Subject: Remote robot for the bomb-disposal teams

Good morning,

I buy equipment for the bomb-disposal teams of the regional police forces. We need a tracked robot with a manipulator arm, so that an officer can inspect, move or disrupt a suspect package from a safe distance. The framework tender covers 150 robots a year. Every figure below will be checked at acceptance.

It works in trains, shops and streets. It must pass down a 550 mm aisle, climb a 120 mm kerb, drive up a 25 degree ramp and reach 2.5 km/h on the flat. Two officers lift it from a van, so it may weigh no more than 40 kg.

The arm must pick up 5 kg from the floor 600 mm ahead of the robot, and reach 1.1 m above the ground. It must take packages up to 200 mm wide. Beside a device the robot must not shuffle about, so the arm has to aim 30 degrees to either side while the robot stands still. The operator needs a close view of the grip and a separate view of the surroundings.

The teams carry 24 V equipment, so the robot runs on 24 V. It must work for two hours on a charge, and the battery must be changed on site without tools. It is used in rain and hosed down afterwards: IP65. Control is by cable, with radio as the alternative.

The arm carries a two-wire outlet for our disrupters. No single fault or single order may make it live. After an emergency stop neither the arm nor the robot may move, even on the ramp.

Our own workshops will maintain the robots, with ordinary hand tools.

Kind regards,
Equipment Procurement, Regional Police Forces

---

**What the numbers ask for**

The hardest arm case is 5 kg at full stretch. From shoulder to fingertips the arm measures 348 + 333 + 388 = 1,069 mm, and the load's centre lies at 1,005 mm. The load asks 5 × 9.81 × 1.005 = 49 N m of the shoulder. The arm's own parts, estimated at 7.7 kg, add about 41 N m. That makes 90 N m at the shoulder, 50 at the elbow and 20 at the wrist.

On the ramp, 46 kg of robot and 5 kg of load need 51 × 9.81 × sin 25° = 211 N of pull.

**Getting over the kerb in a narrow aisle**

| Option | At the brief's limits | Result |
|---|---|---|
| Low track, 52 mm axles at both ends | a 120 mm edge lies above the axle | cannot climb |
| Low track with swinging front arms | two more drives on a robot short of mass | rejected |
| Wedge track, front axle at 172 mm | the edge lies 52 mm below the axle | chosen |

The front axle is 165 mm ahead of the hull and higher than its deck, so a motor in the hull would need a further drive to reach it. Each 250 W right-angle gearmotor therefore lies inside its own track, between two sprocket halves, and only its cable enters the hull. At 15 N m and a 57.3 mm pitch radius each track pulls 262 N, or 524 N for the pair. 140 rpm × 0.36 m gives 3.0 km/h.

The belt is a bought T10 belt, 82 mm wide, with cleats. Discs on every wheel keep it on, and a screw pushes the rear wheel back to tension it.

**Aiming without moving the tracks**

Steering with the tracks would drag them beside the device, so the arm stands on a turret. It swings 46 degrees each way. There the corner of the shoulder's motor tube is 139 mm from the centreline and the belt's edge is at 141 mm, so hard stops end the swing. The guides leave the belt 1 mm of play, and the stop's post, with 0.3 mm of play on its screw, can let the corner 0.6 mm farther out. That leaves no safe gap, so the stop's horns must be moved to act a degree sooner.

Two 6005 bearings 36 mm apart would each take 200 / 0.036 = 5.6 kN from the shoulder's peak moment, close to their static rating of about 6.6 kN. A 60 × 90 × 13 crossed roller bearing replaces the upper one. Its equivalent load is 2 × 200 / 0.074 = 5.4 kN, against a rating of 24.3 kN.

**Joints that fit between the arm's rails**

The rails are 80 mm apart. A 108 mm gearmotor lying across the joint does not fit. A worm turns the drive through a right angle, so the motor lies lengthwise in a 45 mm square tube. Turret, shoulder and elbow share one gear set: module 2, 36 teeth, centres 47.6 mm apart.

| Joint | Needs, N m | Motor × 36 × 0.4 efficiency | Rated | Speed |
|---|---|---|---|---|
| Shoulder | 90 | 8.5 → 122 | 120 | 12°/s |
| Elbow | 50 | 5.6 → 81 | 60 | 18°/s |
| Wrist | 20 | 1.9 → 27 | 22 | 25°/s |

At the 200 N m peak the worm's thrust is 200 / 0.0361 = 5.5 kN. With about 2 kN across it, a 7202 B angular-contact bearing sees 0.5 × 2 + 0.26 × 5.5 = 2.4 kN, against a static rating of about 4.4 kN. Each rail then carries 100 N m, or 45 MPa at its through pocket, against a yield of about 240 MPa. The motors' brakes must hold the joints; I do not rely on the worm's friction.

**A claw that stays parallel**

Each jaw hangs on two parallel bars, so its pads stay square to the package from 0 to 250 mm. A Tr10 × 2 screw pulls a crosshead with 1,800 N. On a 200 mm package each jaw then gets 900 × 16.2 / 108 = 135 N, and more on a narrower one. At a friction of 0.5 the pair holds 135 N, against 49 N of load. Needle thrust bearings keep the screw's force off its motor. The wrist roll is endless, through a slip ring.

**A battery taller than the hull**

The 24 V, 15 Ah pack is 122 mm high and the hull has 83 mm inside. Raising the whole deck would lift the turret and shoulder with it. Instead the pack stands through the deck under a lid with four hand knobs. The lid lifts and slides out with every plug in place.

**Materials and processes at 150 a year**

No piece repeats often enough to call for moulds or dies.

| Pieces | Material | Process | What it asks of the shape |
|---|---|---|---|
| Side plates, hull walls, deck | aluminium 6061-T6 | laser-cut, pocketed | flat, pockets from one face |
| Gear housings, wrist box, jaws | aluminium 6061-T6 | milled | seats bored in line |
| Forearm, motor tube | aluminium 6061-T6 | sawn square tube | plain ends, drilled |
| Turret flange, turret stop | aluminium 7075-T6 | turned; laser-cut | dowel holes reamed |
| Worms, shafts | 42CrMo4 | turned; worms hardened and ground | stock on ground seats |
| Joint hubs | stainless steel 303 | turned, broached | through hexagon |
| Skids, belt guides, cable clips | acetal | milled | open profiles |

Worm wheels, belts, motors, bearings, cameras, radio, aerial and plugs are bought.

**Views, cables and the firing line**

One camera sits beside the claw. The other pans and tilts 495 mm above the ground, on a mast over the left track, clear of the arm's centreline. The radio's 2.4 GHz aerial stands at the rear right. With the turret centred the wrist camera passes 110 − 4.5 − 70 = 35.5 mm beside it, but off centre the arm could reach it, so it is a flexible rod.

Two 8 mm cables climb one rail of the arm. The firing pair climbs the other and shares no plug with them. Its board needs a key and the stop button's second contact before it has power. One processor then charges it, and another fires it.

The stop button drops the contactor and every brake supply. Power returns only at the main switch.

**Building and servicing it**

1. Join the hull walls, then lower in the turret gearbox, built on the bench.
2. Build each track on its inner plate and bolt it on.
3. Fit the floor with its electronics, wire it from above, then close the deck.
4. Add shoulder, far rail, forearm, near rail, wrist, claw, mast and aerial. The battery goes in last.

Four screws at each end free the forearm tube and bare the elbow and wrist motors. The main fuses lie under a plate that lifts out on its leads. Spare parts come with their bearings on. Every bearing must be pressed on one side only and slide on the other, in the side plates on its outer ring. The roll pinion, which hides its motor's screws, must slide on its key. Hand tools then open tracks and joints, a puller in the disc threads draws the sprockets off the track motors, and the play this adds at the claw has to be worked out.

**Check against the brief**

| Target | Verdict |
|---|---|
| 550 mm aisle | met: 478 mm over the handles |
| 40 kg | missed: estimated 46 kg, to be weighed |
| 5 kg, 600 mm ahead at the floor | met for reach, about 750 mm to the fingertips, and for the shoulder's and elbow's ratings, on estimated arm masses; the wrist's isn't shown until its parts are weighed; tipping to be tested |
| 1.1 m high | met: 218 + 1,069 = 1,287 mm |
| 200 mm package | met: 250 mm |
| 30° each way | met: 46°, or 45° with the stop's horns moved, but off centre the arm must pass over the tracks' noses, 240 mm high |
| 2.5 km/h | met: 3.0 km/h |
| 25° ramp | pull met: 524 against 211 N; ground grip to be tested |
| 120 mm kerb | to be tested |
| Two hours | to be tested: 360 Wh / 140 W estimated = 2.6 h |
| 24 V; battery without tools | met: 24 V pack, four hand knobs |
| Maintenance with hand tools | met for the shoulder, elbow and wrist motors and the main fuses; missed for pressed bearings, which need a press, and for the track and roll motors behind them |
| Two views | met: claw and mast cameras |
| Control by cable or radio | to be tested: tether, radio and aerial are fitted, but the operator's console isn't in the model yet |
| IP65 | to be tested |
| No movement after a stop | to be tested, once the brakes' holding torques are specified: at least 211 / 2 × 0.0573 = 6.0 N m at each sprocket and 90 / 36 = 2.5 N m at the shoulder's gearmotor |
| Firing safety | not shown: each single fault and order has to be worked through, then tested |

The mass is the main shortfall. The plates are already pocketed, and I keep the metal that carries bearings and threads. So the arm must come off at the turret by hand, together with the shoulder's gearbox and motor, estimated at 3 kg, and be lifted separately: 46 − 7.7 − 3 = 35.3 kg remain, which leaves 4.7 kg for a sealed coupling that holds the 200 N m peak, and for errors in these estimates. Whether the 40 kg may count per lift is a question for the buyer. The model below has neither this coupling, the sliding seats nor the moved horns, and it can't be released until all three are in. The wrist has only 2 N m in hand; if weighing uses that up, it needs a stronger gearmotor before release. Shoulder and elbow have their whole range only with the turret centred; elsewhere the controller stops the arm 20 mm short of the tracks, the mast and the aerial. The worms' front bearings are set in retaining compound, so a rebuilt joint waits a day before it runs.

design.py (build123d, millimetres) builds the pieces and their assembly, and ends with product, the parts list, where each made piece names the folder of its shop programs. Its other words: bodies: what moves as one, the first standing still; joins: how the copies of a body hold; joints: a tree, each at 0 in the pose drawn; flexible: thin and springy; stops: copies that meet at the end of a range; loops: pins that close a linkage; couples: gears, screws, belts and cables; cables: drawn only; order: each copy with the way it comes from, and how far; show: about six seconds of the product at work; yearly: how many are made in a year; spec: the ratings, loads, sizes and flows of such a product; drives: what moves each axis; tools: tool points with their payload; tolerances: datums, sizes and fits that matter, by piece. Part 1 of 6:

FILE: design.py
"""Tracked bomb-disposal robot: two wedge tracks, a turret arm with a parallel claw, and a pan-tilt camera mast."""

import math
from collections import defaultdict
from contextlib import contextmanager
from functools import cache
from types import SimpleNamespace as Sizes

from build123d import *


# ---------------------------------------------------------------- pose
TURRET_YAW, ARM_LIFT, ELBOW_BEND, WRIST_DROOP, CLAW_ROLL, FINGER_SPREAD, PAN_YAW, TILT_UP = 24, 55.5, 93.5, 41, 31, 40, 53, 12

# ---------------------------------------------------------------- tracks (x along, y up, z across from the belt's middle)
TRACK_Y = 182
FRONT_AXLE, AXLE_HEIGHT = (0, 172), 52
ROAD_X, REAR_X = (112, 328, 544), 760
PLATE_IN, PLATE_T, PLATE_NOSE_R, PLATE_END, PLATE_FOOT, PLATE_BOSS_R = 30, 6, 52, 722, 33, 33
PLATE_OUT = PLATE_IN + PLATE_T
BELT_W, BELT_TEETH, BELT_PITCH, BELT_TOOTH, BELT_BACK, BELT_CORD = 82, 188, 10, 2.5, 3, 0.93  # T10 teeth
CLEATS, CLEAT_H, CLEAT_FOOT, CLEAT_TOP, CLEAT_FIRST = 40, 8.5, (25, 81), (11, 68), 25
SPROCKET_TEETH, SPROCKET_IN, RIM_IN, RIM_OUT, ROAD_D = 36, 16, 21, 27, 76
SPROCKET_R = SPROCKET_TEETH * BELT_PITCH / (2 * math.pi)
WHEEL_BEARING, WHEEL_BEARING_IN, WHEEL_FLOAT = (40, 52, 7), 28, 0.15  # 6808
DISC_IN, DISC_T, DISC_BOLTS = 43, 3, [(-14, 0), (14, 0)]
FRONT_DISC, ROAD_DISC = (120, 95, 14, 13), (95, 70, 12, 12)  # diameter, hole circle, holes, their size
WHEEL_TURNS = (50, -50, -50, 90)
TRACK_SHAFT, TRACK_MOTOR_D, TRACK_MOTOR_DROP, TRACK_MOTOR_X = 15, 52, 30, (60, 215)
SADDLE_X, SADDLE_T, COVER_AT, COVER_L, COVER_W, COVER_T = 120, 16, (159, 142), 186, 58, 1.5
COVER_SCREWS = [(x, y) for x in (-79, 0, 79) for y in (-22, 22)]
SADDLE_SCREWS = [(SADDLE_X, COVER_AT[1] + y) for y in (-22, 22)]
POD_BOLTS = [(182, 93), (433, 114), (679, 91)]
POD_PILOT, POD_SPIGOT, POD_BORE = 11, 2.8, 8.5  # spigots on sleeves and stand-offs hold plates and hull in line
ARCH_RISE, ARCH_END = 8, 30
PLATE_POCKETS = [(146, 292, 47, 82), (202, 246, 88, 113), (252, 356, 90, 138), (364, 420, 47, 132), (426, 508, 47, 103), (514, 574, 88, 108), (580, 619, 41, 102),
                 (34, 74, 116, 164), (62, 168, 88, 112), (36, 130, 172, 192)]
POCKET_FLOOR = 2
GUIDE_X, GUIDE_SCREWS = (88, 707), [(-8, -7), (8, -7)]
STRIP_X, STRIP_L, STRIP_H, STRIP_W, STRIP_SCREWS = 150, 515, 14, 10, [(x, -6) for x in (35, 145, 325, 470)]
WINDOW_AT, WINDOW = (636.5, 72), (21, 40)
BLOCK_X, BLOCK_T, BLOCK_SCREWS, TENSION_Y = 657, 16, (55, 74), 62
TONGUE_W, TONGUE_L, TONGUE_SCREWS, BRIDGE_L, NOTCH_X = 24, 66, [(-60, 0), (-48, 0)], 24, 688
SKID_SCREWS, SKID_T = [(673, 42), (682, 42)], 18
HANDLE_AT, HANDLE_TILT, HANDLE_SPAN = (367, 144), -3, 102

# ---------------------------------------------------------------- hull (the product's own axes)
HULL_X, HULL_HALF, WALL_T = (165, 793), 128, 8
FLOOR_Z, FLOOR_T, FLOOR_LIP, DECK_UNDER, DECK_T = 45, 3, 2, 131, 5
GASKET_T, GASKET_GAP, PAD = 1.5, 1, (25, 25, 3)  # foam, squeezed by a third
FLOOR_TOP, DECK_Z, INSIDE_HALF = FLOOR_Z + FLOOR_T, DECK_UNDER + DECK_T, HULL_HALF - WALL_T
WALL_FOOT, BOX_Z = FLOOR_TOP + GASKET_GAP, DECK_Z + GASKET_GAP
RIM_X, RIM_Y, CORNER_Z = (197, 300, 415, 540, 655, 750), (-64, 0, 64), (70, 120)
END_X = (HULL_X[0] + WALL_T / 2, HULL_X[1] - WALL_T / 2)
RIM_SCREWS = [(x, s * (HULL_HALF - WALL_T / 2)) for x in RIM_X for s in (-1, 1)] + [(x, y) for x in END_X for y in RIM_Y]
WALL_POCKET_Z, REAR_POCKET = (63, 118), (-66, 98)  # the pockets stop short of the rim screws' blind holes, which keep the hull tight
SIDE_POCKETS, FRONT_POCKETS = [(196, 304), (310, 419), (447, 532), (538, 622), (694, 756)], [(-104, -70), (-46, 24)]
DECK_POCKETS = [(296, 356, -114, 114), (362, 428, -114, 114), (434, 456, -90, 114), (462, 564, 68, 90), (570, 598, -114, 114), (180, 290, 64, 114), (180, 290, -114, -64)]
DECK_POCKET = 3
GLAND_AT, GLAND_D = (636.5, 80), 16
BREATHER_AT, CHARGE_AT, ARMING_KEY_AT, ARMING_KEY_D = (770, 112), (-85, 90), (40, 88), 19
HATCH_AT, HATCH, HATCH_SCREWS = (84, 87), (72, 68, 6), [(x, y) for x in (-28, 28) for y in (-26, 26)]
HATCH_MOUNT = [(x, y) for x in (-6, 6) for y in (-6, 6)]
PANEL_AT, PANEL, PANEL_SCREWS = (512, -18), (100, 160, 5), [(x, y) for x in (-45, 45) for y in (-75, 0, 75)]
ARM_SOCKETS, MAST_SOCKET, SHOULDER_SOCKET = [(535, -22), (535, 34)], (534, -70), (490, 12)
ARM_PLUG_TURNS, MAST_PLUG_TURN, SHOULDER_PLUG_TURN = (180, 177), -22, 180
SOCKET_TAIL, SOCKET_FLAT, SOCKET_PLAY, SOCKET_NUT_T = 10, 1.2, 0.2, 3.5  # a flat on the thread clocks each socket in its hole
PANEL_RING, PANEL_GROOVE = 1, (1.35, 0.78)  # the cord of the O-ring under its flange, and that groove's width and depth
STOP_AT, SWITCH_AT, TETHER_SOCKET, CUP_AT = (492, -68), (486, -34), (520, 104), (440, -106)
FIRING_SOCKET_AT = (484, 104)
LANYARD_SCREWS, DECK_CLIP_AT, DECK_CLIP_TURN = [(459, -36), (566, -101)], (617, -108), -12
P_CLIP = Sizes(bore=6.2, d=9.4, reach=11, width=10, foot=1.6)
BOX_X, BOX_HALF, BOX_H, BOX_WALL, BOX_NOTCH_R, BOX_LUG = (600, 783), 98, 38, 3, 14, 9
BOX_SCREWS = [(x, s * 90) for x in (625, 730) for s in (-1, 1)]
KNOB, BOX_NUT_HOLE = (20, 22, 20), 6.4  # diameter, height, thread
BOX_LIFT, BOX_SLIDE = 39, 31  # the lid rises clear of battery and mast plug, and then slides out from under the tether guide
AERIAL_WAY, GROMMET_D, LEAD_HOLE = (725, 108), 7, 5.5
BAR_AT, BAR_HALF, BAR_D, LUG_Y = (812, 121), 130, 16, 110
LUG_SCREWS, ROLLER_SPIGOT, ROLLER_WEB, ROLLER_PLAY = (88, 104), 10, 10, 0.3
BATTERY, BATTERY_X, BATTERY_PLAY, BATTERY_PLUG = (130, 146, 122), 685, 1, (10, 24, 20)  # it stands through the deck, under the rear box
BATTERY_STOPS = [(BATTERY_X + i * (BATTERY[0] / 2 + 3.5), j * (BATTERY[1] / 2 + 3.5)) for i, j in ((1, 0), (0, 1), (-1, 0), (0, -1))]
BATTERY_PADS = [(BATTERY_X + x, y) for x in (-45, 45) for y in (-50, 50)]
DRIVER_BOARD, POWER_BOARD, CONTROL_BOARD, BOARD_T, BOARD_LIFT = (120, 80), (100, 70), (100, 70), 1.6, 8
DRIVER_BOARDS_AT, POWER_BOARD_AT, CONTROL_BOARD_AT = [(365, 76), (505, 76)], (515, -72), (365, -5)
FIRING_BOARD, FIRING_BOARD_AT = (96, 50), (250, 90)
DRIVER_SOCKETS = Sizes(supply=(-54, -8), brakes=(-54, 10), motors=[(x, -31) for x in (-37.5, -12.5, 12.5, 37.5)], bus=[(54, -9), (54, 11)])
POWER_SOCKETS = Sizes(battery=(42, 15), loop=(-44, -8), rails=(-22, -27), charger=(42, -12), brakes=(12, 9))
CONTROL_SOCKETS = Sizes(supply=(-43, -18), bus=(43, -16), tether=(43, 0), radio=(43, 16), lamps=(-22, -30), firing=(-43, 14), camera=(-4, 28), stop=(-24, 28))
FIRING_SOCKETS = Sizes(link=(26, -16), safety=(41, 0), line=(-41, 0))
TRACK_DRIVER_AT, TRACK_DRIVER_STUDS = (395, -80), [(x, y) for x in (-38, 38) for y in (-28, 28)]
CONTACTOR_AT, CONTACTOR_STUDS, UNIT_FOOT = (470, -5), [(-22.5, 0), (22.5, 0)], 3
FUSE_BLOCK_AT, FUSE_BLOCK_STUDS, FUSE_POSTS = (540, -3), [(-30, 0), (30, 0)], [(x, y) for x in (-15, 15) for y in (-10, 10)]
RADIO_AT, RADIO, RADIO_STUDS = (705, 99), (70, 34, 22), [(-41, 0), (41, 0)]

# ---------------------------------------------------------------- worm joints (z the joint's axis, x the worm's, which lies at -y)
LEAD_ANGLE, WHEEL_TEETH = 5, 36
NOSE_PLAY = 0.03  # the nose bearing lies in a blind seat, so the worm's nose is a sliding fit in it, with room for retaining compound
BIG = Sizes(module=2, face=18, half=22.5, rim=48, room=40, end=48, screw_r=43.5, cover_angles=(330, 30, 90, 150, 210), flange=3, boss=60, boss_top=29, inner_boss=56,
            bearing=(25, 47, 12), bearing_in=12, seal=(30, 40, 4), hub=42, hub_top=40, hub_screw=4, hub_r=15, hexagon=19, key=(8, 7, 22, 4),
            ring=(58, 68, 6), reader=Sizes(d=6, z=13, length=13.2), worm_bearing=(15, 35, 11), nose_bearing=(15, 35, 11), worm_front=26, shim=25, thread=30, neck=17.8, collar=None, cross_hole=4.5, cross_x=29.5,
            motor=Sizes(d=36, tail=35, length=108, boss=20, circle=28, screw=3, screws=4, shaft=8, reach=31, key=Sizes(w=3, to=5.4, start=13, length=18)))
SMALL = Sizes(module=1.25, face=12, half=20, rim=32, room=25, end=37, screw_r=28.5, cover_angles=range(0, 360, 60), flange=2.5, boss=None, boss_top=22.5, inner_boss=34,
              bearing=(15, 28, 7), bearing_in=10, seal=(18, 24, 4), hub=30, hub_top=29, hub_screw=3, hub_r=11, hexagon=11, key=(5, 5, 16, 3),
              ring=(36, 42, 6), reader=Sizes(d=5, z=9, length=13), worm_bearing=(10, 22, 6), nose_bearing=(8, 22, 7), worm_front=17.5, shim=16, thread=20, neck=11.1, collar=13, cross_hole=3, cross_x=28,
              motor=Sizes(d=26, tail=25, length=100, boss=14, circle=20, screw=2, screws=4, shaft=6, reach=21, key=Sizes(w=2, to=4, start=11, length=10)))
for joint in (BIG, SMALL):
    joint.worm_r = joint.module / math.sin(math.radians(LEAD_ANGLE)) / 2
    joint.wheel_r = joint.module * WHEEL_TEETH / math.cos(math.radians(LEAD_ANGLE)) / 2
    joint.lead = math.pi * joint.module / math.cos(math.radians(LEAD_ANGLE))
    joint.centres = round(joint.worm_r + joint.wheel_r, 1)
    joint.worm_rear = joint.end + 2 - joint.worm_bearing[2]
    joint.journal = joint.worm_bearing[0] + 0.01
    joint.nose_journal, joint.worm_nose = joint.nose_bearing[0] - NOSE_PLAY, joint.worm_front + joint.nose_bearing[2]  # the neck must pass the wheel's throat, and is the nose bearing's shoulder
    joint.keyway = joint.bearing[0] / 2 + joint.key[1] - joint.key[3] + 0.3
    joint.bearing_out = joint.bearing_in + joint.bearing[2]
READERS = {"turret": (110, -1), "shoulder": (0, 1), "elbow": (180, -1), "wrist": (-21, 1)}  # where each angle reader looks in, and at which side of the wheel
READER_GAP = 1
TURRET_READER_SEAT = BIG.ring[1] / 2 + READER_GAP + BIG.reader.length  # the reader's head tightens on this face, which sets its gap
SHIM_T, HUB_DOWEL, HUB_DOWEL_ANGLE, HUB_DOWEL_POSITION = 0.3, (4, 12), 30, 0.015
TUBE, TUBE_WALL, TUBE_SCREW_HOLE, MOTOR_PLATE_T, MOTOR_PLATE_SCREW = 45, 3, 5.1, 12, 15.5
ELBOW_SPIGOT, WRIST_SPIGOT, MOTOR_LEAD, WRIST_READER_WAY = 42, 27, 12, (9, -15.6)  # a motor's lead leaves sideways, so far from its tail
SEAM_W, SEAM_STEP, SEAM_RUN_OUT, FILLER_ANGLE, FILLER_D = 9, 0.4, 8.5, 110, 10

# ---------------------------------------------------------------- turret and arm
TURRET_X, SHOULDER_Z, TURNTABLE_Z, TURNTABLE_T = 232, 218, 137, 6
TURRET_GEAR_Z, TURRET_FLANGE_D, TURRET_RING, TURRET_SWING = TURNTABLE_Z - BIG.hub_top, 88.4, (85, 2.5), 46
SLEW_BEARING, SLEW_Z, SLEW_SHOULDER, SLEW_CLAMP, SLEW_CLAMP_R = (60, 90, 13), 14, 67, (37, 3), 25.5  # crossed rollers
SLEW_TOP, COLLAR_D, COLLAR_Z, COLLAR_NECK, COLLAR_SCREW_R = SLEW_Z + SLEW_BEARING[2], 116, (20, 30, DECK_UNDER - TURRET_GEAR_Z), 95, 53
HOUSING_TOP = COLLAR_Z[1] - 0.3  # the gap under the collar's flange lets its spigot squeeze the bearing's split outer ring
TURRET_SCREWS, TURRET_POST, TURRET_POST_D, STOP_T, STOP_R = [(y, z) for y in (-58, 36) for z in (-14, 14)], (39, 39), 14, 6, 57
TURNTABLE_SCREWS = [(x, y) for x in (-16, 16) for y in (-34.5, 34.5)]
TURNTABLE_PILOT, TURNTABLE_DOWEL, TURNTABLE_DOWELS = (36, 3), (8, 14), [(0, -29), (0, 29)]  # the dowels carry the turret's torque
FOOT_SCREWS = [(x, z) for x in (-34, 26) for z in (-15, 15)]
LAMP_X, LAMP_POST_Y, LAMP_Y, LAMP_SEAT, LAMP_BRACKET_T, LAMP_FOOT_T, LAMP_SCREWS = 20, 79, 95, 174, 16, 6, (58, 66)
MOTOR_TUBE_L, JUNCTION_BOX, JUNCTION_X = 122, (72, 45, 32), 100
JUNCTION_SOCKET_AT = (8, 13)
JUNCTION_WAY, LAMP_LEAD_AT = (12, 12), (-16, 10)
JUNCTION_Z = SHOULDER_Z - BIG.centres + TUBE / 2
JUNCTION_LEADS = [((LAMP_LEAD_AT[0], s * JUNCTION_BOX[1] / 2, LAMP_LEAD_AT[1]), (0, s, 0)) for s in (-1, 1)] + [((-JUNCTION_BOX[0] / 2, -BIG.reader.z, SHOULDER_Z - JUNCTION_Z), (-1, 0, 0))]
UPPER_ARM, RAIL_W, RAIL_T, RAIL_POCKETS, RAIL_POCKET = 348, 40, 10, [(36, 104), (174, 234), (242, 312)], (22, 7)
RUNG_X, RUNG_L, RUNG_T, RUNG_HOLES, RUNG_HOLE_D, RUNG_SCREWS = 139, 56, 10, (-19, 19), 27, (-21, 21)
CLIP_X, CLIP_T, CLIP_H, CLIP_WAY = (RUNG_X + RUNG_SCREWS[1], 319), 14, 17, (-22, 8.5)
FOREARM = 333
FOREARM_L = FOREARM - BIG.end - SMALL.end
PLUG_BOX, PLUG_BOX_X, PLUG_ROWS, PLUG_Z = (60, 45, 37), 135, (-11, 11), 18
JUNCTION_SCREWS, PLUG_BOX_SCREWS = [(-31, 14), (31, -14)], [(23, -14), (23, 14)]
TERMINAL_X, TERMINAL_SCREWS, POST_X = 228, [(-21, 0), (21, 0)], 272
FOREARM_GLAND_AT, FIRING_GLAND_AT, READER_WAY_AT = (215, 12.5), (176, 12.5), (100, -15)  # along the forearm and toward its top

# ---------------------------------------------------------------- wrist (z along the roll axis from the pitch axis, y up)
PITCH_AT, WRIST_HALF, WRIST_Y, CHEEK_IN = (-6, 5.5), 35, (-30, 74), SMALL.hub_top + 0.05
WRIST_BACK, WRIST_WALL, WRIST_FRONT, BULKHEAD_T, ROLL_FACE, ROLL_NOSE, ROLL_NOSE_D, FACET = 47, 2.5, 88, 8, 117, 122, 56, (50, 107)
ROLL_JOINT = WRIST_FRONT + BULKHEAD_T
WRIST_SCREWS, WRIST_SCREW_SEATS = [(x, y) for y in (-24, 66) for x in (-29, 29)], (113, 113, 104, 104)
WRIST_DOWELS, DOWEL_D, BRACKET_SCREWS, WRIST_GLAND_AT = [(-30.5, 20), (30.5, 20)], 5, [(100, 43), (100, 57)], (14, 61)
CAMERA_LEAD_AT = (-3, WRIST_GLAND_AT[1])
ROLL_MODULE, ROLL_TEETH, PINION_TEETH, ROLL_GEAR_Z, GEAR_ROOM_Z = 1, 50, 20, (97, 105), 106
PINION_Z = (ROLL_JOINT + 0.1, GEAR_ROOM_Z - 0.1)
IDLER_Y, IDLER_BUSH = ROLL_MODULE * (ROLL_TEETH + PINION_TEETH) / 2, (6, 8, 8)
PINION_Y, PINION_BEARING = IDLER_Y + ROLL_MODULE * PINION_TEETH, (6, 13, 5)  # 686
ROLL_FRONT_BEARING, ROLL_REAR_BEARING, ROLL_FRONT_Z, ROLL_REAR_Z = (35, 47, 7), (30, 42, 7), 114, 89  # 6807, 6806
ROLL_GEAR_BORE, ROLL_KEY, ROLL_KEY_Z, ROLL_KEY_TO = ROLL_REAR_BEARING[0] + 0.02, (4, 4, 8, 2.5), 103, 16.9
ROLL_MOTOR = Sizes(d=26, tail=22, length=90, boss=14, circle=20, screw=2, screws=4, shaft=6, reach=19, key=Sizes(w=2, to=4, start=5, length=8))
ROLL_MOTOR_Z, CAN_D, CAN_SPIGOT, CAN_END = 92, 31, 29, -3
SMALL_MOTOR = dict(d=22, tail=21, length=66, boss=12, circle=17, screw=2, screws=3, key=None)
GRIP_MOTOR, PAN_MOTOR, TILT_MOTOR = (Sizes(shaft=shaft, reach=reach, **SMALL_MOTOR) for shaft, reach in ((6, 13), (6, 31), (4, 13)))
SPINDLE_TAIL, GRIP_MOTOR_Z, CLAW_Z = 66, 116, 128
CIRCLIP, CLIP_SPACER = Sizes(groove=28.6, slot=1.6, t=1.5, back=3.5, lug=5), (34, 2)  # DIN 471 30 x 1.5; the spacer sets its lugs clear of the bearing's seat
ROLL_CLIP_Z, SLIP_RING_Z, SLIP_RING_LEG = ROLL_REAR_Z - CLIP_SPACER[1], (SPINDLE_TAIL + 2, 82), 8
THRUST_Z, THRUST_BEARING, SCREW_COLLAR = 119, (10, 24, 4), (22, 3)  # AXK 1024 between two AS 1024, on each side of the collar
THRUST_TOP = THRUST_Z + 2 * THRUST_BEARING[2] + SCREW_COLLAR[1]
SLIP_RING_SCREWS = [(-24.5, 0), (24.5, 0)]
CAMERA_AT, CAMERA_TILT, CAMERA_D, CAMERA_L, CAMERA_SCREWS, BRACKET_T = (127, 106), 24, 58, 130, (-22, -50), 10
CAMERA_SWING, WAVE_WASHER = 36, (5.3, 10, 0.5)  # its front screw runs in a slot, so that it can be set to look at the jaws
BRACKET_RECESS, BRACKET_RECESS_DEPTH = (72, 96, 77, 115), 1  # round the camera's rear screw
SIDE_LAMP_AT, SIDE_LAMP_TILT, SIDE_LAMP, SIDE_LAMP_SCREWS = (90, 50), -4, (58, 24, 66), (-12, -32)

# ---------------------------------------------------------------- claw (x forward, y across the fingers)
PALM_X, PALM_T, PALM_SEAT, PALM_SCREWS, FORK_Y = 10, 26, 25, [(y, z) for y in (-19, 19) for z in (-8, 8)], 68
FORK_WEB_X = 31  # behind the lever a web ties the two cheeks of each fork
OUTER_PIVOT, PIVOT_STEP, FINGER_L, FINGER_W, FINGER_T, TONGUE_T = (42, 85), (5, -17), 124, 12.5, 16, 8
INNER_PIVOT = (OUTER_PIVOT[0] + PIVOT_STEP[0], OUTER_PIVOT[1] + PIVOT_STEP[1])
LEVER_L, LEVER_ANGLE, LINK_L, LINK_T, CROSSHEAD_Y, CROSSHEAD_X, CROSSHEAD_T = 22, -95, 18, 4, 41, 66, 12
JAW_FACE, PIN_D, BUSH_D, SCREW_END, GRIP_STROKE = -46, 5, 7, 76, (-20.6, 0.7)
JAW_PAD_T, HEEL_RELIEF, TIP_PAD, HEEL_PAD = 2, 0.5, (85, 102), (0, 55)  # the tips meet first
FLANK_RECESS, JAW_HOLLOW, FLANK_SCREWS = 1.5, 3, [(17.5, -24), (17.5, 24)]
SCREW_BUSH, SCREW_BUSH_X = (10, 12, 20), 16

# ---------------------------------------------------------------- rack, tether guide and mast
RACK_X, RACK_Y, RACK_TOP, RACK_BAR_Z, RACK_TIE_Y, POST_D, RACK_BAR_D, FOOT_H, FOOT_FLOOR = (680, 770), 110, 391, 382, 59, 14, 12, 42, 4
SHELF_Z, SHELF_T, AERIAL_X, RACK_PIN_Z, RACK_PIN_HOLE = 358, 8, 702, 167, 5.2
TETHER_AT, TETHER_Y, TETHER_RISE, TETHER_BLOCK_Y, SPRING_D, SPRING_L, SPRING_SEAT = (812, 224), -86.5, 30, (-102.5, -70.5), 25, 104, 12
TETHER_BLOCK_BACK, TETHER_CAP_SEAT, MESH_L = BOX_X[1] + 3, 20, 85  # under its arm the block stays behind the battery lid
TETHER_CAP_TURN = 130
CLAMP_Z, CLAMP_HALF, CLAMP_T, CLAMP_GAP, CLAMP_SCREWS = (216, 234), 15, 10, 1, (-11, 11)
MAST_AT, MAST_D, MAST_FOOT, MAST_SEAM, COLLAR_TOP, MAST_TOP = (651, -152), 50, 221, 241, 335, 345
MAST_REACH = math.hypot(RACK_X[0] - MAST_AT[0], -RACK_Y - MAST_AT[1])
MAST_BEARING_ANGLE = math.degrees(math.atan2(-RACK_Y - MAST_AT[1], RACK_X[0] - MAST_AT[0]))
COLLAR_SCREWS, MAST_SCREW_ANGLES = (-12, -46), (30, 150, 270)
PAN_TOP, PAN_BEARINGS, PAN_MOTOR_Z, PAN_PINCH_Z, PAN_FLANGE_Z, PAN_CAP_R = 381, (358, 374), 341, 368.5, (385, 390), 33
PAN_CLIP_Z, MAST_FOOT_FLOOR = PAN_BEARINGS[0] - CLIP_SPACER[1], 5
PAN_SCREWS, PAN_SHOULDER = [(0, -22), (0, 22)], PAN_CLIP_Z - 3.5
PAN_WAY, PAN_WAY_D, MAST_WAY, MAST_WAY_D = (0, 10), 7, (0, 16.5), 7.5  # for a ribbon 6.5 wide
YOKE_Z, YOKE_D, YOKE_BORE, YOKE_HALF, TILT_RISE, YOKE_CHEEK_T, LID_T = 420, 44, 31, 37, 75, 14, 1.5
YOKE_SCREWS, LID_SCREWS = [(-18.6, 0), (18.6, 0), (0, -18.6)], [(-18.3, TILT_RISE), (18.3, TILT_RISE)]
TILT_BEARING, PULLEY_TEETH, PULLEY_PITCH, PULLEY_Z = (10, 19, 5), 24, 3, 6.3  # 6800 and HTD 3M
CABLE_CAP_H, CABLE_CAP_WAY = 17, 10
CRADLE, MAST_CAMERA, MAST_LAMP, MAST_LAMP_Y = (62, 62, 24), 50, (74, 36, 18), 51
MAST_LAMP_FACE, MAST_CAMERA_FACE, MAST_LAMP_FOOT, MAST_LAMP_SCREWS, MAST_CAMERA_SCREWS = 14, 24, -8, (-14, 14), (-8, 8)

# ---------------------------------------------------------------- threads and ways
PITCH = {2: 0.4, 3: 0.5, 4: 0.7, 5: 0.8, 6: 1, 8: 1.25}
CLEAR = {2: 2.4, 3: 3.4, 4: 4.5, 5: 5.5, 6: 6.6, 8: 9}
GRIND_STOCK = 0.2  # on the diameter of hardened seats
PX, NX, PY, NY, PZ, NZ = (1, 0, 0), (-1, 0, 0), (0, 1, 0), (0, -1, 0), (0, 0, 1), (0, 0, -1)
FOOT = (Align.CENTER, Align.CENTER, Align.MIN)
CUT = Mode.SUBTRACT


# ================================================================ sketches and features
def polar(r, angle, centre=(0, 0)):
    return centre[0] + r * math.cos(math.radians(angle)), centre[1] + r * math.sin(math.radians(angle))


def ring(r, count, start=0):
    return [polar(r, start + 360 * k / count) for k in range(count)]


def level(spots, z, centre=(0, 0)):
    return [(centre[0] + x, centre[1] + y, z) for x, y in spots]


def corners(size, inset=5):
    return [(i * (size[0] / 2 - inset), j * (size[1] / 2 - inset)) for i in (-1, 1) for j in (-1, 1)]


def normals(wheels):
    """The outward direction of each straight run of a band laid clockwise round (x, y, r); a negative r is a hollow."""
    runs = zip(wheels, wheels[1:] + wheels[:1])
    return [math.degrees(math.atan2(b[1] - a[1], b[0] - a[0]) + math.acos((a[2] - b[2]) / math.dist(a[:2], b[:2]))) for a, b in runs]


def wrap(wheels, z=0):
    """The face inside that band."""
    out, edges = normals(wheels), []
    for k, (x, y, r) in enumerate(wheels):
        after = wheels[(k + 1) % len(wheels)]
        sweep = (out[k - 1] - out[k]) % 360 if r > 0 else -((out[k] - out[k - 1]) % 360)
        if r:
            edges.append(Edge.make_three_point_arc(*((*polar(r, out[k] + sweep * f, (x, y)), z) for f in (1, 0.5, 0))))
        edges.append(Edge.make_line((*polar(r, out[k], (x, y)), z), (*polar(after[2], out[k], after), z)))
    return Face(Wire(edges))


def along_band(wheels, s, h):
    """The point s along the band from where it leaves the first wheel and h outside it, and the outward direction there."""
    out = normals(wheels)
    while True:
        for k, wheel in enumerate(wheels):
            after = wheels[(k + 1) % len(wheels)]
            run = math.sqrt(math.dist(wheel[:2], after[:2]) ** 2 - (wheel[2] - after[2]) ** 2)
            if s <= run:
                return polar(s, out[k] - 90, polar(wheel[2] + h, out[k], wheel)), out[k]
            arc = math.radians((out[k] - out[(k + 1) % len(wheels)]) % 360) * after[2]
            if s <= run + arc:
                angle = out[k] - math.degrees((s - run) / after[2])
                return polar(after[2] + h, angle, after), angle
            s -= run + arc


def toothed_band(wheels, teeth, back, tooth):
    """A toothed belt's section; tooth is half a tooth, as (along, outward) from the pitch line."""
    pitch = wrap(wheels).outer_wire().length / teeth
    form = [(-u, h) for u, h in tooth[::-1]] + tooth
    inside = [along_band(wheels, k * pitch + u, h)[0] for k in range(teeth) for u, h in form]
    return Face(wrap([(x, y, r + back) for x, y, r in wheels]).outer_wire(), [Wire.make_polygon(inside)])


def prism(face, z0, z1, mode=Mode.ADD, plane=Plane.XY):
    """Extrudes a face drawn in XY from z0 to z1 of the plane."""
    extrude(plane.offset(z0).location * face, amount=z1 - z0, dir=plane.z_dir, mode=mode)


def rounded(x0, x1, y0, y1, r):
    return wrap([(x0 + r, y1 - r, r), (x1 - r, y1 - r, r), (x1 - r, y0 + r, r), (x0 + r, y0 + r, r)])


def polygon(*points):
    return Face(Wire.make_polygon(points))


def half_section(start, outside, bore=(), edge=0.5):
    """The section of a turned piece from lists of (diameter, up to z), with its outer corners chamfered."""
    def stairs(steps):
        tops = [start] + [z for _, z in steps]
        return [(d / 2, z) for k, (d, _) in enumerate(steps) for z in tops[k:k + 2]]

    points, broken = stairs(outside) + stairs(bore or [(0, outside[-1][1])])[::-1], []
    for k, here in enumerate(points):
        before, after = Vector(points[k - 1]) - Vector(here), Vector(points[(k + 1) % len(points)]) - Vector(here)
        size = min(edge, round(0.4 * before.length, 1), round(0.4 * after.length, 1))
        convex = here[0] and size and after.cross(before).Z > 0
        broken += [Vector(here) + way.normalized() * size for way in (before, after)] if convex else [Vector(here)]
    return polygon(*[(p.X, 0, p.Y) for p in broken])


def gear_outline(module, teeth, backlash, helix=0):
    """Involute teeth, 20 degrees, with a gap on +x."""
    pitch_r = module * teeth / 2 / math.cos(math.radians(helix))
    pressure = math.atan(math.tan(math.radians(20)) / math.cos(math.radians(helix)))
    base, root, tip = pitch_r * math.cos(pressure), pitch_r - 1.25 * module, pitch_r + module
    involute = lambda r: math.tan(a := math.acos(min(base / r, 1))) - a
    half = lambda r: math.degrees(math.pi / (2 * teeth) - backlash / (2 * pitch_r) + involute(pitch_r) - involute(r))
    radii, edges = [root + (tip - root) * k / 4 for k in range(5)], []
    for middle in [(k + 0.5) * 360 / teeth for k in range(teeth)]:
        up, down = [polar(r, middle - half(r)) for r in radii], [polar(r, middle + half(r)) for r in radii[::-1]]
        edges += [Edge.make_spline([Vector(p) for p in up]), Edge.make_line(up[-1], down[0]), Edge.make_spline([Vector(p) for p in down]),
                  Edge.make_line(down[-1], polar(root, middle + 360 / teeth - half(root)))]
    return Face(Wire(edges))


def rod(spots, way, d, length, mode=Mode.ADD):
    with Locations([Plane(spot, z_dir=way) for spot in spots]):
        Cylinder(d / 2, length, align=FOOT, mode=mode)


def block(x0, x1, y0, y1, z0, z1, mode=Mode.ADD):
    with Locations((x0, y0, z0)):
        Box(x1 - x0, y1 - y0, z1 - z0, align=Align.MIN, mode=mode)


def drill(spots, way, d, depth):
    rod(spots, way, d, depth, CUT)


def tap(spots, way, m, depth):
    """A blind thread, with the tap drill's room under it."""
    drill(spots, way, m, depth)
    drill(spots, way, m - PITCH[m], depth + 2 * PITCH[m])


def funnel(spots, way, mouth, d):
    with Locations([Plane(spot, z_dir=way) for spot in spots]):
        Cone(mouth / 2, d / 2, (mouth - d) / 2, align=FOOT, mode=CUT)


def countersink(spots, way, m, depth):
    drill(spots, way, CLEAR[m], depth)
    funnel(spots, way, 2.24 * m, CLEAR[m])


def seat(spots, way, d, depth):
    """A bore with a lead-in."""
    drill(spots, way, d, depth)
    funnel(spots, way, d + 0.8, d)


def flatted(d, r=3):
    """The section of a socket's thread, or of its hole, with the flat on +x."""
    x = d / 2 - SOCKET_FLAT - r
    y = math.sqrt((d / 2 - r) ** 2 - x ** 2)
    turn = math.degrees(math.atan2(y, x))
    corner = lambda s: Edge.make_three_point_arc(*(polar(r, s * turn * f, (x, s * y)) for f in (0, 0.5, 1)))
    return Face(Wire([Edge.make_line((x + r, -y), (x + r, y)), corner(1), Edge.make_three_point_arc(*(polar(d / 2, a) for a in (turn, 180, -turn))), corner(-1)]))


def d_hole(at, turn, d, z0, z1, plane=Plane.XY):
    prism(Pos(*at) * Rot(0, 0, turn) * flatted(d + SOCKET_PLAY), z0, z1, CUT, plane)


def sleeve(d, bore, length, edge=0.5):
    with BuildPart() as part:
        revolve(half_section(0, [(d, length)], [(bore, length)] if bore else (), edge), Axis.Z)
    return part.part


def motor_screws(motor):
    return ring(motor.circle / 2, motor.screws, 180 / motor.screws)


SIDEWAYS = Plane((0, 0, 0), x_dir=PZ, z_dir=NX)  # the wrist seen from its side: x forward, y up


# ================================================================ tracks
ROAD_PITCH_R = ROAD_D / 2 + BELT_TOOTH + BELT_CORD
BELT_WHEELS = [(*FRONT_AXLE, SPROCKET_R), (REAR_X, AXLE_HEIGHT, ROAD_PITCH_R), (ROAD_X[0], AXLE_HEIGHT, ROAD_PITCH_R)]
BELT_SLOPE = normals(BELT_WHEELS)[0] - 90
SEATS = [FRONT_AXLE] + [(x, AXLE_HEIGHT) for x in ROAD_X]


def top_edge(x):
    """The place on a side plate's sloping top edge at x."""
    x0, y0 = polar(PLATE_NOSE_R, BELT_SLOPE + 90, FRONT_AXLE)
    return Pos(x, y0 + (x - x0) * math.tan(math.radians(BELT_SLOPE))) * Rot(0, 0, BELT_SLOPE)


def flat(place, spots):
    return [tuple((place * Pos(*spot)).position)[:2] for spot in spots]


HANDLE_SCREWS = flat(Pos(*HANDLE_AT) * Rot(0, 0, HANDLE_TILT), [(-HANDLE_SPAN / 2, 0), (HANDLE_SPAN / 2, 0)])


def make_track_belt():
    tooth = [(1.75, -BELT_CORD - BELT_TOOTH), (2.65, -BELT_CORD)]
    back, length = BELT_BACK - BELT_CORD, wrap(BELT_WHEELS).outer_wire().length
    with BuildPart() as cleat:
        with BuildSketch(Plane.XY.offset(-2)):
            Rectangle(*CLEAT_FOOT)
        with BuildSketch(Plane.XY.offset(CLEAT_H)):
            Rectangle(*CLEAT_TOP)
        loft(ruled=True)
    with BuildPart() as belt:
        prism(toothed_band(BELT_WHEELS, BELT_TEETH, back, tooth), -BELT_W / 2, BELT_W / 2)
        spots = [along_band(BELT_WHEELS, CLEAT_FIRST + k * length / CLEATS, back) for k in range(CLEATS)]
        with Locations([Plane(spot, x_dir=polar(1, angle - 90), z_dir=polar(1, angle)) for spot, angle in spots]):
            add(cleat.part)
    return belt.part


def side_plate(facing, outer):
    """facing: +1 where the plate's show face looks along +z."""
    inside, outside, inward, outward = (0, PLATE_T, NZ, PZ) if facing > 0 else (PLATE_T, 0, PZ, NZ)
    tail = flat(top_edge(PLATE_END - 3), [(0, -4)])[0]
    with BuildPart() as plate:
        prism(wrap([(*FRONT_AXLE, PLATE_NOSE_R), (*tail, 4), (tail[0], PLATE_FOOT + 4, 4), (ROAD_X[0], AXLE_HEIGHT, AXLE_HEIGHT - PLATE_FOOT)]), 0, PLATE_T)
        for x0, x1 in zip(ROAD_X, ROAD_X[1:]):
            r = (((x1 - x0) / 2 - ARCH_END) ** 2 + ARCH_RISE ** 2) / (2 * ARCH_RISE)
            drill([((x0 + x1) / 2, PLATE_FOOT + ARCH_RISE - r, 0)], PZ, 2 * r, PLATE_T)
        rod(level(SEATS[1:], 0), PZ, 2 * PLATE_BOSS_R, PLATE_T)
        prism(rounded(NOTCH_X, REAR_X, AXLE_HEIGHT - TONGUE_W / 2 - 0.15, AXLE_HEIGHT + TONGUE_W / 2 + 0.15, 2), 0, PLATE_T, CUT)
        with BuildSketch():
            with Locations(WINDOW_AT):
                RectangleRounded(*WINDOW, 4)
            with Locations((COVER_AT[0] + 18, COVER_AT[1])):
                RectangleRounded(84, 28, 10)  # way to the motor's brushes
        extrude(amount=PLATE_T, mode=CUT)
        for pocket in PLATE_POCKETS:
            prism(rounded(*pocket, 9), *sorted((inside, outside - facing * POCKET_FLOOR)), CUT)
        drill(level(SEATS, 0), PZ, WHEEL_BEARING[1] - 4, PLATE_T)
        seat(level(SEATS, inside), outward, WHEEL_BEARING[1], WHEEL_BEARING_IN + WHEEL_BEARING[2] - PLATE_IN)
        drill(level(POD_BOLTS, 0), PZ, POD_PILOT, PLATE_T)
        drill(level(COVER_SCREWS, 0, COVER_AT) + [(*spot, 0) for x in GUIDE_X for spot in flat(top_edge(x), GUIDE_SCREWS)], PZ, 3, PLATE_T)
        drill([(BLOCK_X, y, 0) for y in BLOCK_SCREWS], PZ, CLEAR[4], PLATE_T)
        countersink(level(SADDLE_SCREWS, outside), inward, 4, PLATE_T)
        countersink(level(flat(top_edge(STRIP_X), STRIP_SCREWS), outside), inward, 3, PLATE_T)
        if outer:
            countersink(level(HANDLE_SCREWS, inside), outward, 5, PLATE_T)
            drill(level(SKID_SCREWS, 0), PZ, 3, PLATE_T)
    return plate.part


def make_left_outer_plate():
    return side_plate(1, True)


def make_left_inner_plate():
    return side_plate(-1, False)


def make_right_outer_plate():
    return side_plate(-1, True)


def make_right_inner_plate():
    return side_plate(1, False)


def make_motor_cover():
    with BuildPart() as cover:
        with BuildSketch() as outline:
            Rectangle(COVER_L + 10, COVER_W)
            SlotOverall(COVER_L, 2 * COVER_W, mode=Mode.INTERSECT)
            fillet(outline.vertices(), 6)
        extrude(amount=COVER_T)
        drill(level(COVER_SCREWS, 0), PZ, CLEAR[3], COVER_T)
    return cover.part


def disc(d, circle, holes, hole_d):
    with BuildPart() as part:
        Cylinder(d / 2, DISC_T, align=FOOT)
        drill(level(ring(circle / 2, holes), 0), PZ, hole_d, DISC_T)
        drill(level(DISC_BOLTS, 0), PZ, CLEAR[6], DISC_T)
    return part.part


def make_front_disc():
    return disc(*FRONT_DISC)


def make_road_disc():
    return disc(*ROAD_DISC)


def make_road_wheel():
    journal, shoulder = WHEEL_BEARING[0], WHEEL_BEARING_IN - WHEEL_FLOAT
    steps = [(journal, -shoulder), (journal + 3, -RIM_OUT), (ROAD_D, -RIM_IN), (24, RIM_IN), (ROAD_D, RIM_OUT), (journal + 3, shoulder), (journal, DISC_IN)]
    with BuildPart() as wheel:
        revolve(half_section(-DISC_IN, steps, [(17, DISC_IN)]), Axis.Z)
        drill(level(ring(29, 10, 18), -RIM_OUT), PZ, 12, 2 * RIM_OUT)
        tap(level(DISC_BOLTS, DISC_IN), NZ, 6, 11)
        tap(level(DISC_BOLTS, -DISC_IN), PZ, 6, 11)
    return wheel.part


def sprocket_blank():
    steps = [(2 * (SPROCKET_R - BELT_CORD), RIM_OUT), (WHEEL_BEARING[0] + 3, WHEEL_BEARING_IN - WHEEL_FLOAT), (WHEEL_BEARING[0], DISC_IN)]
    with BuildPart() as blank:
        revolve(half_section(SPROCKET_IN, steps, [(TRACK_SHAFT, DISC_IN)], 0.3), Axis.Z)
    return blank.part


def make_sprocket():  # T10 grooves
    land = SPROCKET_R - BELT_CORD
    groove = wrap([(land - 1.6, 0.7, 1.6), (land + 1, 3.5, 0), (land + 1, -3.5, 0), (land - 1.6, -0.7, 1.6)], SPROCKET_IN)
    with BuildPart() as sprocket:
        add(sprocket_blank())
        extrude([groove.rotate(Axis.Z, 360 * k / SPROCKET_TEETH) for k in range(SPROCKET_TEETH)], amount=RIM_OUT - SPROCKET_IN, dir=PZ, mode=CUT)
        drill(level(ring(37, 8), SPROCKET_IN), PZ, 22, RIM_OUT - SPROCKET_IN)
        block(-2.5, 2.5, 0, TRACK_SHAFT / 2 + 2.3, SPROCKET_IN, DISC_IN, CUT)
        tap(level(DISC_BOLTS, DISC_IN), NZ, 6, 11)
    return sprocket.part


def make_motor_saddle():
    with BuildPart() as saddle:
        prism(rounded(-PLATE_IN, PLATE_IN, -PLATE_IN, PLATE_IN, 2), -SADDLE_T / 2, SADDLE_T / 2)
        drill([(0, 0, -SADDLE_T / 2)], PZ, TRACK_MOTOR_D + 0.1, SADDLE_T)
        for side in (-1, 1):
            tap([(side * PLATE_IN, y - COVER_AT[1], 0) for _, y in SADDLE_SCREWS], (-side, 0, 0), 4, 8)
    return saddle.part


def pod_spacer(d, length):
    spigot, end = POD_PILOT - 0.03, length + POD_SPIGOT
    with BuildPart() as spacer:
        revolve(half_section(-POD_SPIGOT, [(spigot, 0), (d, length), (spigot, end)], [(POD_BORE, end)], 0.3), Axis.Z)
    return spacer.part


def make_pod_sleeve():
    return pod_spacer(14, 2 * PLATE_IN)


def make_pod_standoff():
    return pod_spacer(20, TRACK_Y - PLATE_OUT - HULL_HALF)


def make_slide_strip():
    with BuildPart() as strip:
        block(0, STRIP_L, -STRIP_H + 1.5, 1.5, 0, STRIP_W)
        drill(level(STRIP_SCREWS, 0), PZ, 3, STRIP_W)
    return strip.part


def make_belt_guide():
    with BuildPart() as guide:
        prism(wrap([(-5, 15, 10), (5, 15, 10), (13, -14, 2), (-13, -14, 2)]), 0, 12)
        block(-20, 20, 0, 30, 0, 6, CUT)  # the belt's edge runs here
        drill(level(GUIDE_SCREWS, 0), PZ, CLEAR[3], 12)
        drill(level(GUIDE_SCREWS, 12), NZ, 6, 4)
    return guide.part


def skid(facing):
    low, high = sorted((0, facing * SKID_T))
    with BuildPart() as part:
        prism(wrap([(671, 44, 3), (706, 44, 3), (730, 32, 5), (730, 14, 5), (712, 29, 20), (672, 28, 4)]), low, high)
        prism(polygon((706, 60), (750, 60), (750, 0), (660, 0), (660, 18), (706, 18)), *sorted((0, facing * 11)), CUT)  # room for disc and belt
        drill(level(SKID_SCREWS, low), PZ, CLEAR[3], SKID_T)
        drill(level(SKID_SCREWS, facing * SKID_T), (0, 0, -facing), 6, 4)
    return part.part


def make_left_skid():
    return skid(1)


def make_right_skid():
    return skid(-1)

def make_tension_cheek():
    with BuildPart() as cheek:
        Cylinder(PLATE_BOSS_R, PLATE_T, align=FOOT)
        prism(rounded(-TONGUE_L, 0, -TONGUE_W / 2, TONGUE_W / 2, 2), 0, PLATE_T)
        drill([(0, 0, 0)], PZ, WHEEL_BEARING[1] - 4, PLATE_T)
        seat([(0, 0, 0)], PZ, WHEEL_BEARING[1], WHEEL_BEARING_IN + WHEEL_BEARING[2] - PLATE_IN)
        countersink(level(TONGUE_SCREWS, PLATE_T), NZ, 4, PLATE_T)
    return cheek.part


def make_tension_bridge():
    with BuildPart() as bridge:
        block(-TONGUE_L, BRIDGE_L - TONGUE_L, -16, 20, -PLATE_IN, PLATE_IN)
        drill([(-TONGUE_L, TENSION_Y - AXLE_HEIGHT, 0)], PX, 8, BRIDGE_L)
        tap(level(TONGUE_SCREWS, PLATE_IN), NZ, 4, 8)
        tap(level(TONGUE_SCREWS, -PLATE_IN), PZ, 4, 8)
    return bridge.part


def make_tension_block():
    with BuildPart() as part:
        block(-BLOCK_T / 2, BLOCK_T / 2, BLOCK_SCREWS[0] - 7, BLOCK_SCREWS[1] + 7, -PLATE_IN, PLATE_IN)
        drill([(-BLOCK_T / 2, TENSION_Y, 0)], PX, CLEAR[8], BLOCK_T)
        tap([(0, y, PLATE_IN) for y in BLOCK_SCREWS], NZ, 4, 8)
        tap([(0, y, -PLATE_IN) for y in BLOCK_SCREWS], PZ, 4, 8)
    return part.part


# ================================================================ hull
BOARDS = [("Driver board", DRIVER_BOARDS_AT[0], DRIVER_BOARD), ("Light driver board", DRIVER_BOARDS_AT[1], DRIVER_BOARD), ("Power board", POWER_BOARD_AT, POWER_BOARD),
          ("Control board", CONTROL_BOARD_AT, CONTROL_BOARD), ("Firing board", FIRING_BOARD_AT, FIRING_BOARD)]
BOARD_POSTS = [(x + u, y + v) for _, (x, y), size in BOARDS for u, v in corners(size)]
UNITS = [("Track driver", TRACK_DRIVER_AT, TRACK_DRIVER_STUDS), ("Contactor", CONTACTOR_AT, CONTACTOR_STUDS), ("Fuse block", FUSE_BLOCK_AT, FUSE_BLOCK_STUDS), ("Radio", RADIO_AT, RADIO_STUDS)]
UNIT_STUDS = [(x + u, y + v) for _, (x, y), studs in UNITS for u, v in studs]
COLLAR_RING = ring(COLLAR_SCREW_R, 12, 15)
COLLAR_OWN_SCREWS, COLLAR_DECK_SCREWS = COLLAR_RING[1::3], COLLAR_RING[0::3] + COLLAR_RING[2::3]
RACK_POSTS = [(x, s * RACK_Y) for s in (-1, 1) for x in RACK_X]


def floor_outline():
    return rounded(HULL_X[0] - FLOOR_LIP, HULL_X[1] + FLOOR_LIP, -HULL_HALF - FLOOR_LIP, HULL_HALF + FLOOR_LIP, 4)


def make_hull_floor():  # a tray that carries the boards
    with BuildPart() as floor:
        prism(floor_outline(), 0, FLOOR_T)
        drill(level(RIM_SCREWS, 0), PZ, CLEAR[5], FLOOR_T)
        drill(level(BATTERY_STOPS, 0), PZ, 6, FLOOR_T)
        drill(level(BOARD_POSTS, 0), PZ, 4.2, FLOOR_T)
        drill(level(UNIT_STUDS, 0), PZ, 4, FLOOR_T)
        drill(level([TURRET_POST], 0, (TURRET_X, 0)), PZ, CLEAR[6], FLOOR_T)
    return floor.part


def wall(x0, x1, rim):
    """A hull wall lying flat, y up, with its edges tapped for floor and deck."""
    block(x0, x1, WALL_FOOT, DECK_UNDER, 0, WALL_T)
    tap([(x, DECK_UNDER, WALL_T / 2) for x in rim], NY, 4, 8.5)
    tap([(x, WALL_FOOT, WALL_T / 2) for x in rim], PY, 4, 9.5)


def hull_side(facing):
    """facing: +1 where the outside looks along +z."""
    with BuildPart() as side:
        wall(*HULL_X, RIM_X)
        for pocket in SIDE_POCKETS:
            prism(rounded(*pocket, *WALL_POCKET_Z, 9), *((0, WALL_T - POCKET_FLOOR) if facing > 0 else (POCKET_FLOOR, WALL_T)), CUT)
        drill(level(POD_BOLTS, 0), PZ, POD_PILOT, WALL_T)
        drill([(x, y, 0) for x in END_X for y in CORNER_Z], PZ, CLEAR[4], WALL_T)
        drill([(*GLAND_AT, 0)], PZ, GLAND_D, WALL_T)
        if facing < 0:
            drill([(*BREATHER_AT, 0)], PZ, 12, WALL_T)
    return side.part


def make_left_hull_side():
    return hull_side(1)


def make_right_hull_side():
    return hull_side(-1)


def end_wall():
    wall(-INSIDE_HALF, INSIDE_HALF, RIM_Y)
    for side in (-1, 1):
        tap([(side * INSIDE_HALF, y, WALL_T / 2) for y in CORNER_Z], (-side, 0, 0), 4, 9.5)


def make_hull_front():
    with BuildPart() as front:
        end_wall()
        for pocket in FRONT_POCKETS:
            prism(rounded(*pocket, *WALL_POCKET_Z, 9), POCKET_FLOOR, WALL_T, CUT)
        drill(level(TURRET_SCREWS, 0, (0, TURRET_GEAR_Z)), PZ, CLEAR[6], WALL_T)
        drill(level(HATCH_SCREWS, 0, HATCH_AT), PZ, 3, WALL_T)
        with BuildSketch():
            with Locations(HATCH_AT):
                RectangleRounded(44, 40, 6)  # way to the front pod nut
        extrude(amount=WALL_T, mode=CUT)
    return front.part


def make_hull_rear():
    with BuildPart() as rear:
        end_wall()
        prism(rounded(*REAR_POCKET, *WALL_POCKET_Z, 9), 0, WALL_T - POCKET_FLOOR, CUT)
        drill([(s * LUG_Y, y, 0) for s in (-1, 1) for y in LUG_SCREWS], PZ, CLEAR[4], WALL_T)
        drill([(*CHARGE_AT, 0)], PZ, 16, WALL_T)
        d_hole(ARMING_KEY_AT, 0, ARMING_KEY_D, 0, WALL_T)
    return rear.part


def make_front_hatch():
    with BuildPart() as hatch:
        with BuildSketch():
            RectangleRounded(*HATCH[:2], 8)
        extrude(amount=HATCH[2])
        countersink(level(HATCH_SCREWS, 0), PZ, 3, HATCH[2])
        drill(level(HATCH_MOUNT, 0), PZ, 3, HATCH[2])
    return hatch.part


def make_floor_gasket():  # the floor screws' shoulders set its squeeze
    with BuildPart() as gasket:
        prism(floor_outline(), 0, GASKET_T)
        prism(rounded(HULL_X[0] + WALL_T + 0.5, HULL_X[1] - WALL_T - 0.5, 0.5 - INSIDE_HALF, INSIDE_HALF - 0.5, 3), 0, GASKET_T, CUT)
        drill(level(RIM_SCREWS, 0), PZ, 5.1, GASKET_T)
    return gasket.part


def make_box_gasket():  # washers in its holes set its squeeze
    with BuildPart() as gasket:
        prism(rounded(*BOX_X, -BOX_HALF, BOX_HALF, 4), 0, GASKET_T)
        prism(rounded(BOX_X[0] + 8, BOX_X[1] - 8, 22 - BOX_HALF, BOX_HALF - 22, 9), 0, GASKET_T, CUT)
        drill(level(BOX_SCREWS, 0), PZ, 10.2, GASKET_T)
    return gasket.part


def make_deck():
    with BuildPart() as deck:
        prism(rounded(*HULL_X, -HULL_HALF, HULL_HALF, 2), 0, DECK_T)
        with BuildSketch():
            with Locations(PANEL_AT):
                RectangleRounded(PANEL[0] - 20, PANEL[1] - 20, 6)
            with Locations((BATTERY_X, 0)):
                RectangleRounded(BATTERY[0] + 2 * BATTERY_PLAY, BATTERY[1] + 2 * BATTERY_PLAY, 3)
            with Locations((BATTERY_X - BATTERY[0] / 2, 0)):
                RectangleRounded(2 * (BATTERY_PLUG[0] + BATTERY_PLAY), 2 * BATTERY_PLUG[1], 3)
        extrude(amount=DECK_T, mode=CUT)
        for pocket in DECK_POCKETS:
            prism(rounded(*pocket, 9), 0, DECK_POCKET, CUT)
        seat([(TURRET_X, 0, 0)], PZ, COLLAR_NECK, DECK_T)
        countersink(level(RIM_SCREWS, DECK_T) + level(COLLAR_DECK_SCREWS, DECK_T, (TURRET_X, 0)), NZ, 4, DECK_T)
        drill(level(RACK_POSTS, 0), PZ, CLEAR[8], DECK_T)
        drill(level(PANEL_SCREWS, 0, PANEL_AT) + level(LANYARD_SCREWS, 0), PZ, 3, DECK_T)
        drill(level([CUP_AT, DECK_CLIP_AT], 0), PZ, 5, DECK_T)
        drill(level(BOX_SCREWS, 0), PZ, BOX_NUT_HOLE, DECK_T)
        drill([(*AERIAL_WAY, 0)], PZ, GROMMET_D, DECK_T)
        drill([(*TETHER_SOCKET, 0)], PZ, SMALL_SOCKET.panel, DECK_T)
        drill([(*FIRING_SOCKET_AT, 0)], PZ, FIRING_SOCKET.panel, DECK_T)
    return deck.part


def make_connector_plate():
    with BuildPart() as panel:
        with BuildSketch():
            with Locations(PANEL_AT):
                RectangleRounded(*PANEL[:2], 4)
        extrude(amount=PANEL[2])
        countersink(level(PANEL_SCREWS, PANEL[2], PANEL_AT), NZ, 3, PANEL[2])
        for at, turn in zip(ARM_SOCKETS, ARM_PLUG_TURNS):
            d_hole(at, turn, BIG_SOCKET.panel, 0, PANEL[2])
        for at, turn in ((MAST_SOCKET, MAST_PLUG_TURN), (SHOULDER_SOCKET, SHOULDER_PLUG_TURN)):
            d_hole(at, turn, SMALL_SOCKET.panel, 0, PANEL[2])
        for at, d in ((STOP_AT, 22), (SWITCH_AT, 12)):
            drill([(*at, 0)], PZ, d, PANEL[2])
    return panel.part


def make_rear_box():
    """The battery's lid."""
    x0, x1 = BOX_X[0] + BOX_WALL, BOX_X[1] - BOX_WALL
    with BuildPart() as box:
        prism(rounded(*BOX_X, -BOX_HALF, BOX_HALF, 4), 0, BOX_H)
        for x, y in BOX_SCREWS:
            prism(rounded(x - BOX_NOTCH_R, x + BOX_NOTCH_R, *sorted((y - math.copysign(11, y), 2 * y)), 10), BOX_LUG, BOX_H, CUT)
        prism(rounded(x0, x1, -BOX_HALF + 22, BOX_HALF - 22, 9), 0, BOX_H - BOX_WALL, CUT)
        prism(rounded(BOX_SCREWS[0][0] + 17, BOX_SCREWS[2][0] - 17, BOX_WALL - BOX_HALF, BOX_HALF - BOX_WALL, 9), 0, BOX_H - BOX_WALL, CUT)
        prism(rounded(BOX_SCREWS[2][0] + 17, x1, BOX_WALL - BOX_HALF, BOX_HALF - BOX_WALL, 9), 0, BOX_H - BOX_WALL, CUT)
        drill(level(BOX_SCREWS, 0), PZ, CLEAR[5], BOX_LUG)
    return box.part


def make_tool_cup():
    with BuildPart() as cup:
        revolve(half_section(0, [(24, 30)], [(CLEAR[5], 4), (19, 30)]), Axis.Z)
    return cup.part


def board(size):
    with BuildPart() as part:
        with BuildSketch():
            RectangleRounded(*size, 3)
        extrude(amount=BOARD_T)
        drill(level(corners(size), 0), PZ, 3.2, BOARD_T)
    return part.part


def make_driver_board():
    return board(DRIVER_BOARD)


def make_light_driver_board():
    return board(DRIVER_BOARD)


def make_firing_board():
    return board(FIRING_BOARD)


def make_power_board():
    return board(POWER_BOARD)


def make_control_board():
    return board(CONTROL_BOARD)


def make_bar_lug():
    with BuildPart() as lug:
        prism(wrap([(HULL_X[1], BAR_AT[1] + 9, 0), (*BAR_AT, 12), (HULL_X[1] + 11, LUG_SCREWS[0] - 2, 4), (HULL_X[1], LUG_SCREWS[0] - 6, 0)]), -5, 5)
        drill([(*BAR_AT, -5)], PZ, BAR_D + 0.2, 10)
        tap([(HULL_X[1], y, 0) for y in LUG_SCREWS], PX, 4, 9.5)
    return lug.part


def make_rear_bar():
    end = BAR_HALF + ROLLER_WEB + ROLLER_PLAY  # the rollers stay free under their washers
    with BuildPart() as bar:
        revolve(half_section(-end, [(ROLLER_SPIGOT, -BAR_HALF), (BAR_D, BAR_HALF), (ROLLER_SPIGOT, end)]), Axis.Z)
        tap([(0, 0, end)], NZ, 6, 13)
        tap([(0, 0, -end)], PZ, 6, 13)
    return bar.part


def make_bumper_roller():
    with BuildPart() as roller:
        revolve(half_section(LUG_Y + 5 - BAR_HALF, [(20, 2), (30, 16)], [(BAR_D + 0.2, 0), (ROLLER_SPIGOT + 0.2, ROLLER_WEB), (13, 16)], 0.5), Axis.Z)
    return roller.part


# ================================================================ rack and tether guide
def make_rack_foot():
    with BuildPart() as foot:
        revolve(half_section(0, [(20, FOOT_H)], [(CLEAR[8], FOOT_FLOOR), (POST_D + 0.1, FOOT_H)]), Axis.Z)
        drill([(-POST_D, 0, RACK_PIN_Z - DECK_Z)], PX, RACK_PIN_HOLE, 2 * POST_D)
    return foot.part


def make_rack_post():
    with BuildPart() as post:
        revolve(half_section(DECK_Z + FOOT_FLOOR, [(POST_D, RACK_TOP)]), Axis.Z)
        tap([(0, 0, DECK_Z + FOOT_FLOOR)], PZ, 8, 14)
        drill([(0, -POST_D, RACK_BAR_Z)], PY, 8.1, 2 * POST_D)
        drill([(-POST_D, 0, RACK_PIN_Z)], PX, RACK_PIN_HOLE, 2 * POST_D)
    return post.part


def rack_rod(half, post, spigot, m):
    """A rod between two round members whose middles lie at +-half."""
    end = half + post / 2 - 0.5
    revolve(half_section(-end, [(spigot, post / 2 - half), (RACK_BAR_D, half - post / 2), (spigot, end)], edge=0.3), Axis.Z)
    tap([(0, 0, end)], NZ, m, 11)
    tap([(0, 0, -end)], PZ, m, 11)


def make_rack_bar():
    with BuildPart() as bar:
        rack_rod(RACK_Y, POST_D, 8, 5)
        drill([(-RACK_BAR_D, 0, RACK_TIE_Y)], PX, 6.6, 2 * RACK_BAR_D)
    return bar.part


def make_rack_tie():
    with BuildPart() as tie:
        rack_rod((RACK_X[1] - RACK_X[0]) / 2, RACK_BAR_D, 6.5, 4)
    return tie.part


def make_aerial_shelf():
    with BuildPart() as shelf:
        prism(rounded(RACK_X[0] - 24, RACK_X[1] + 13, -13, 13, 3), 0, SHELF_T)
        drill([(x, 0, 0) for x in RACK_X], PZ, POST_D + 0.2, SHELF_T)
        drill([(AERIAL_X, 0, 0)], PZ, 16, SHELF_T)
        drill([(x, 13, SHELF_T / 2) for x in RACK_X], NY, 4, 13)
    return shelf.part


TETHER_WAY, CLAMP_MIDDLE = (*polar(1, TETHER_RISE), 0), sum(CLAMP_Z) / 2
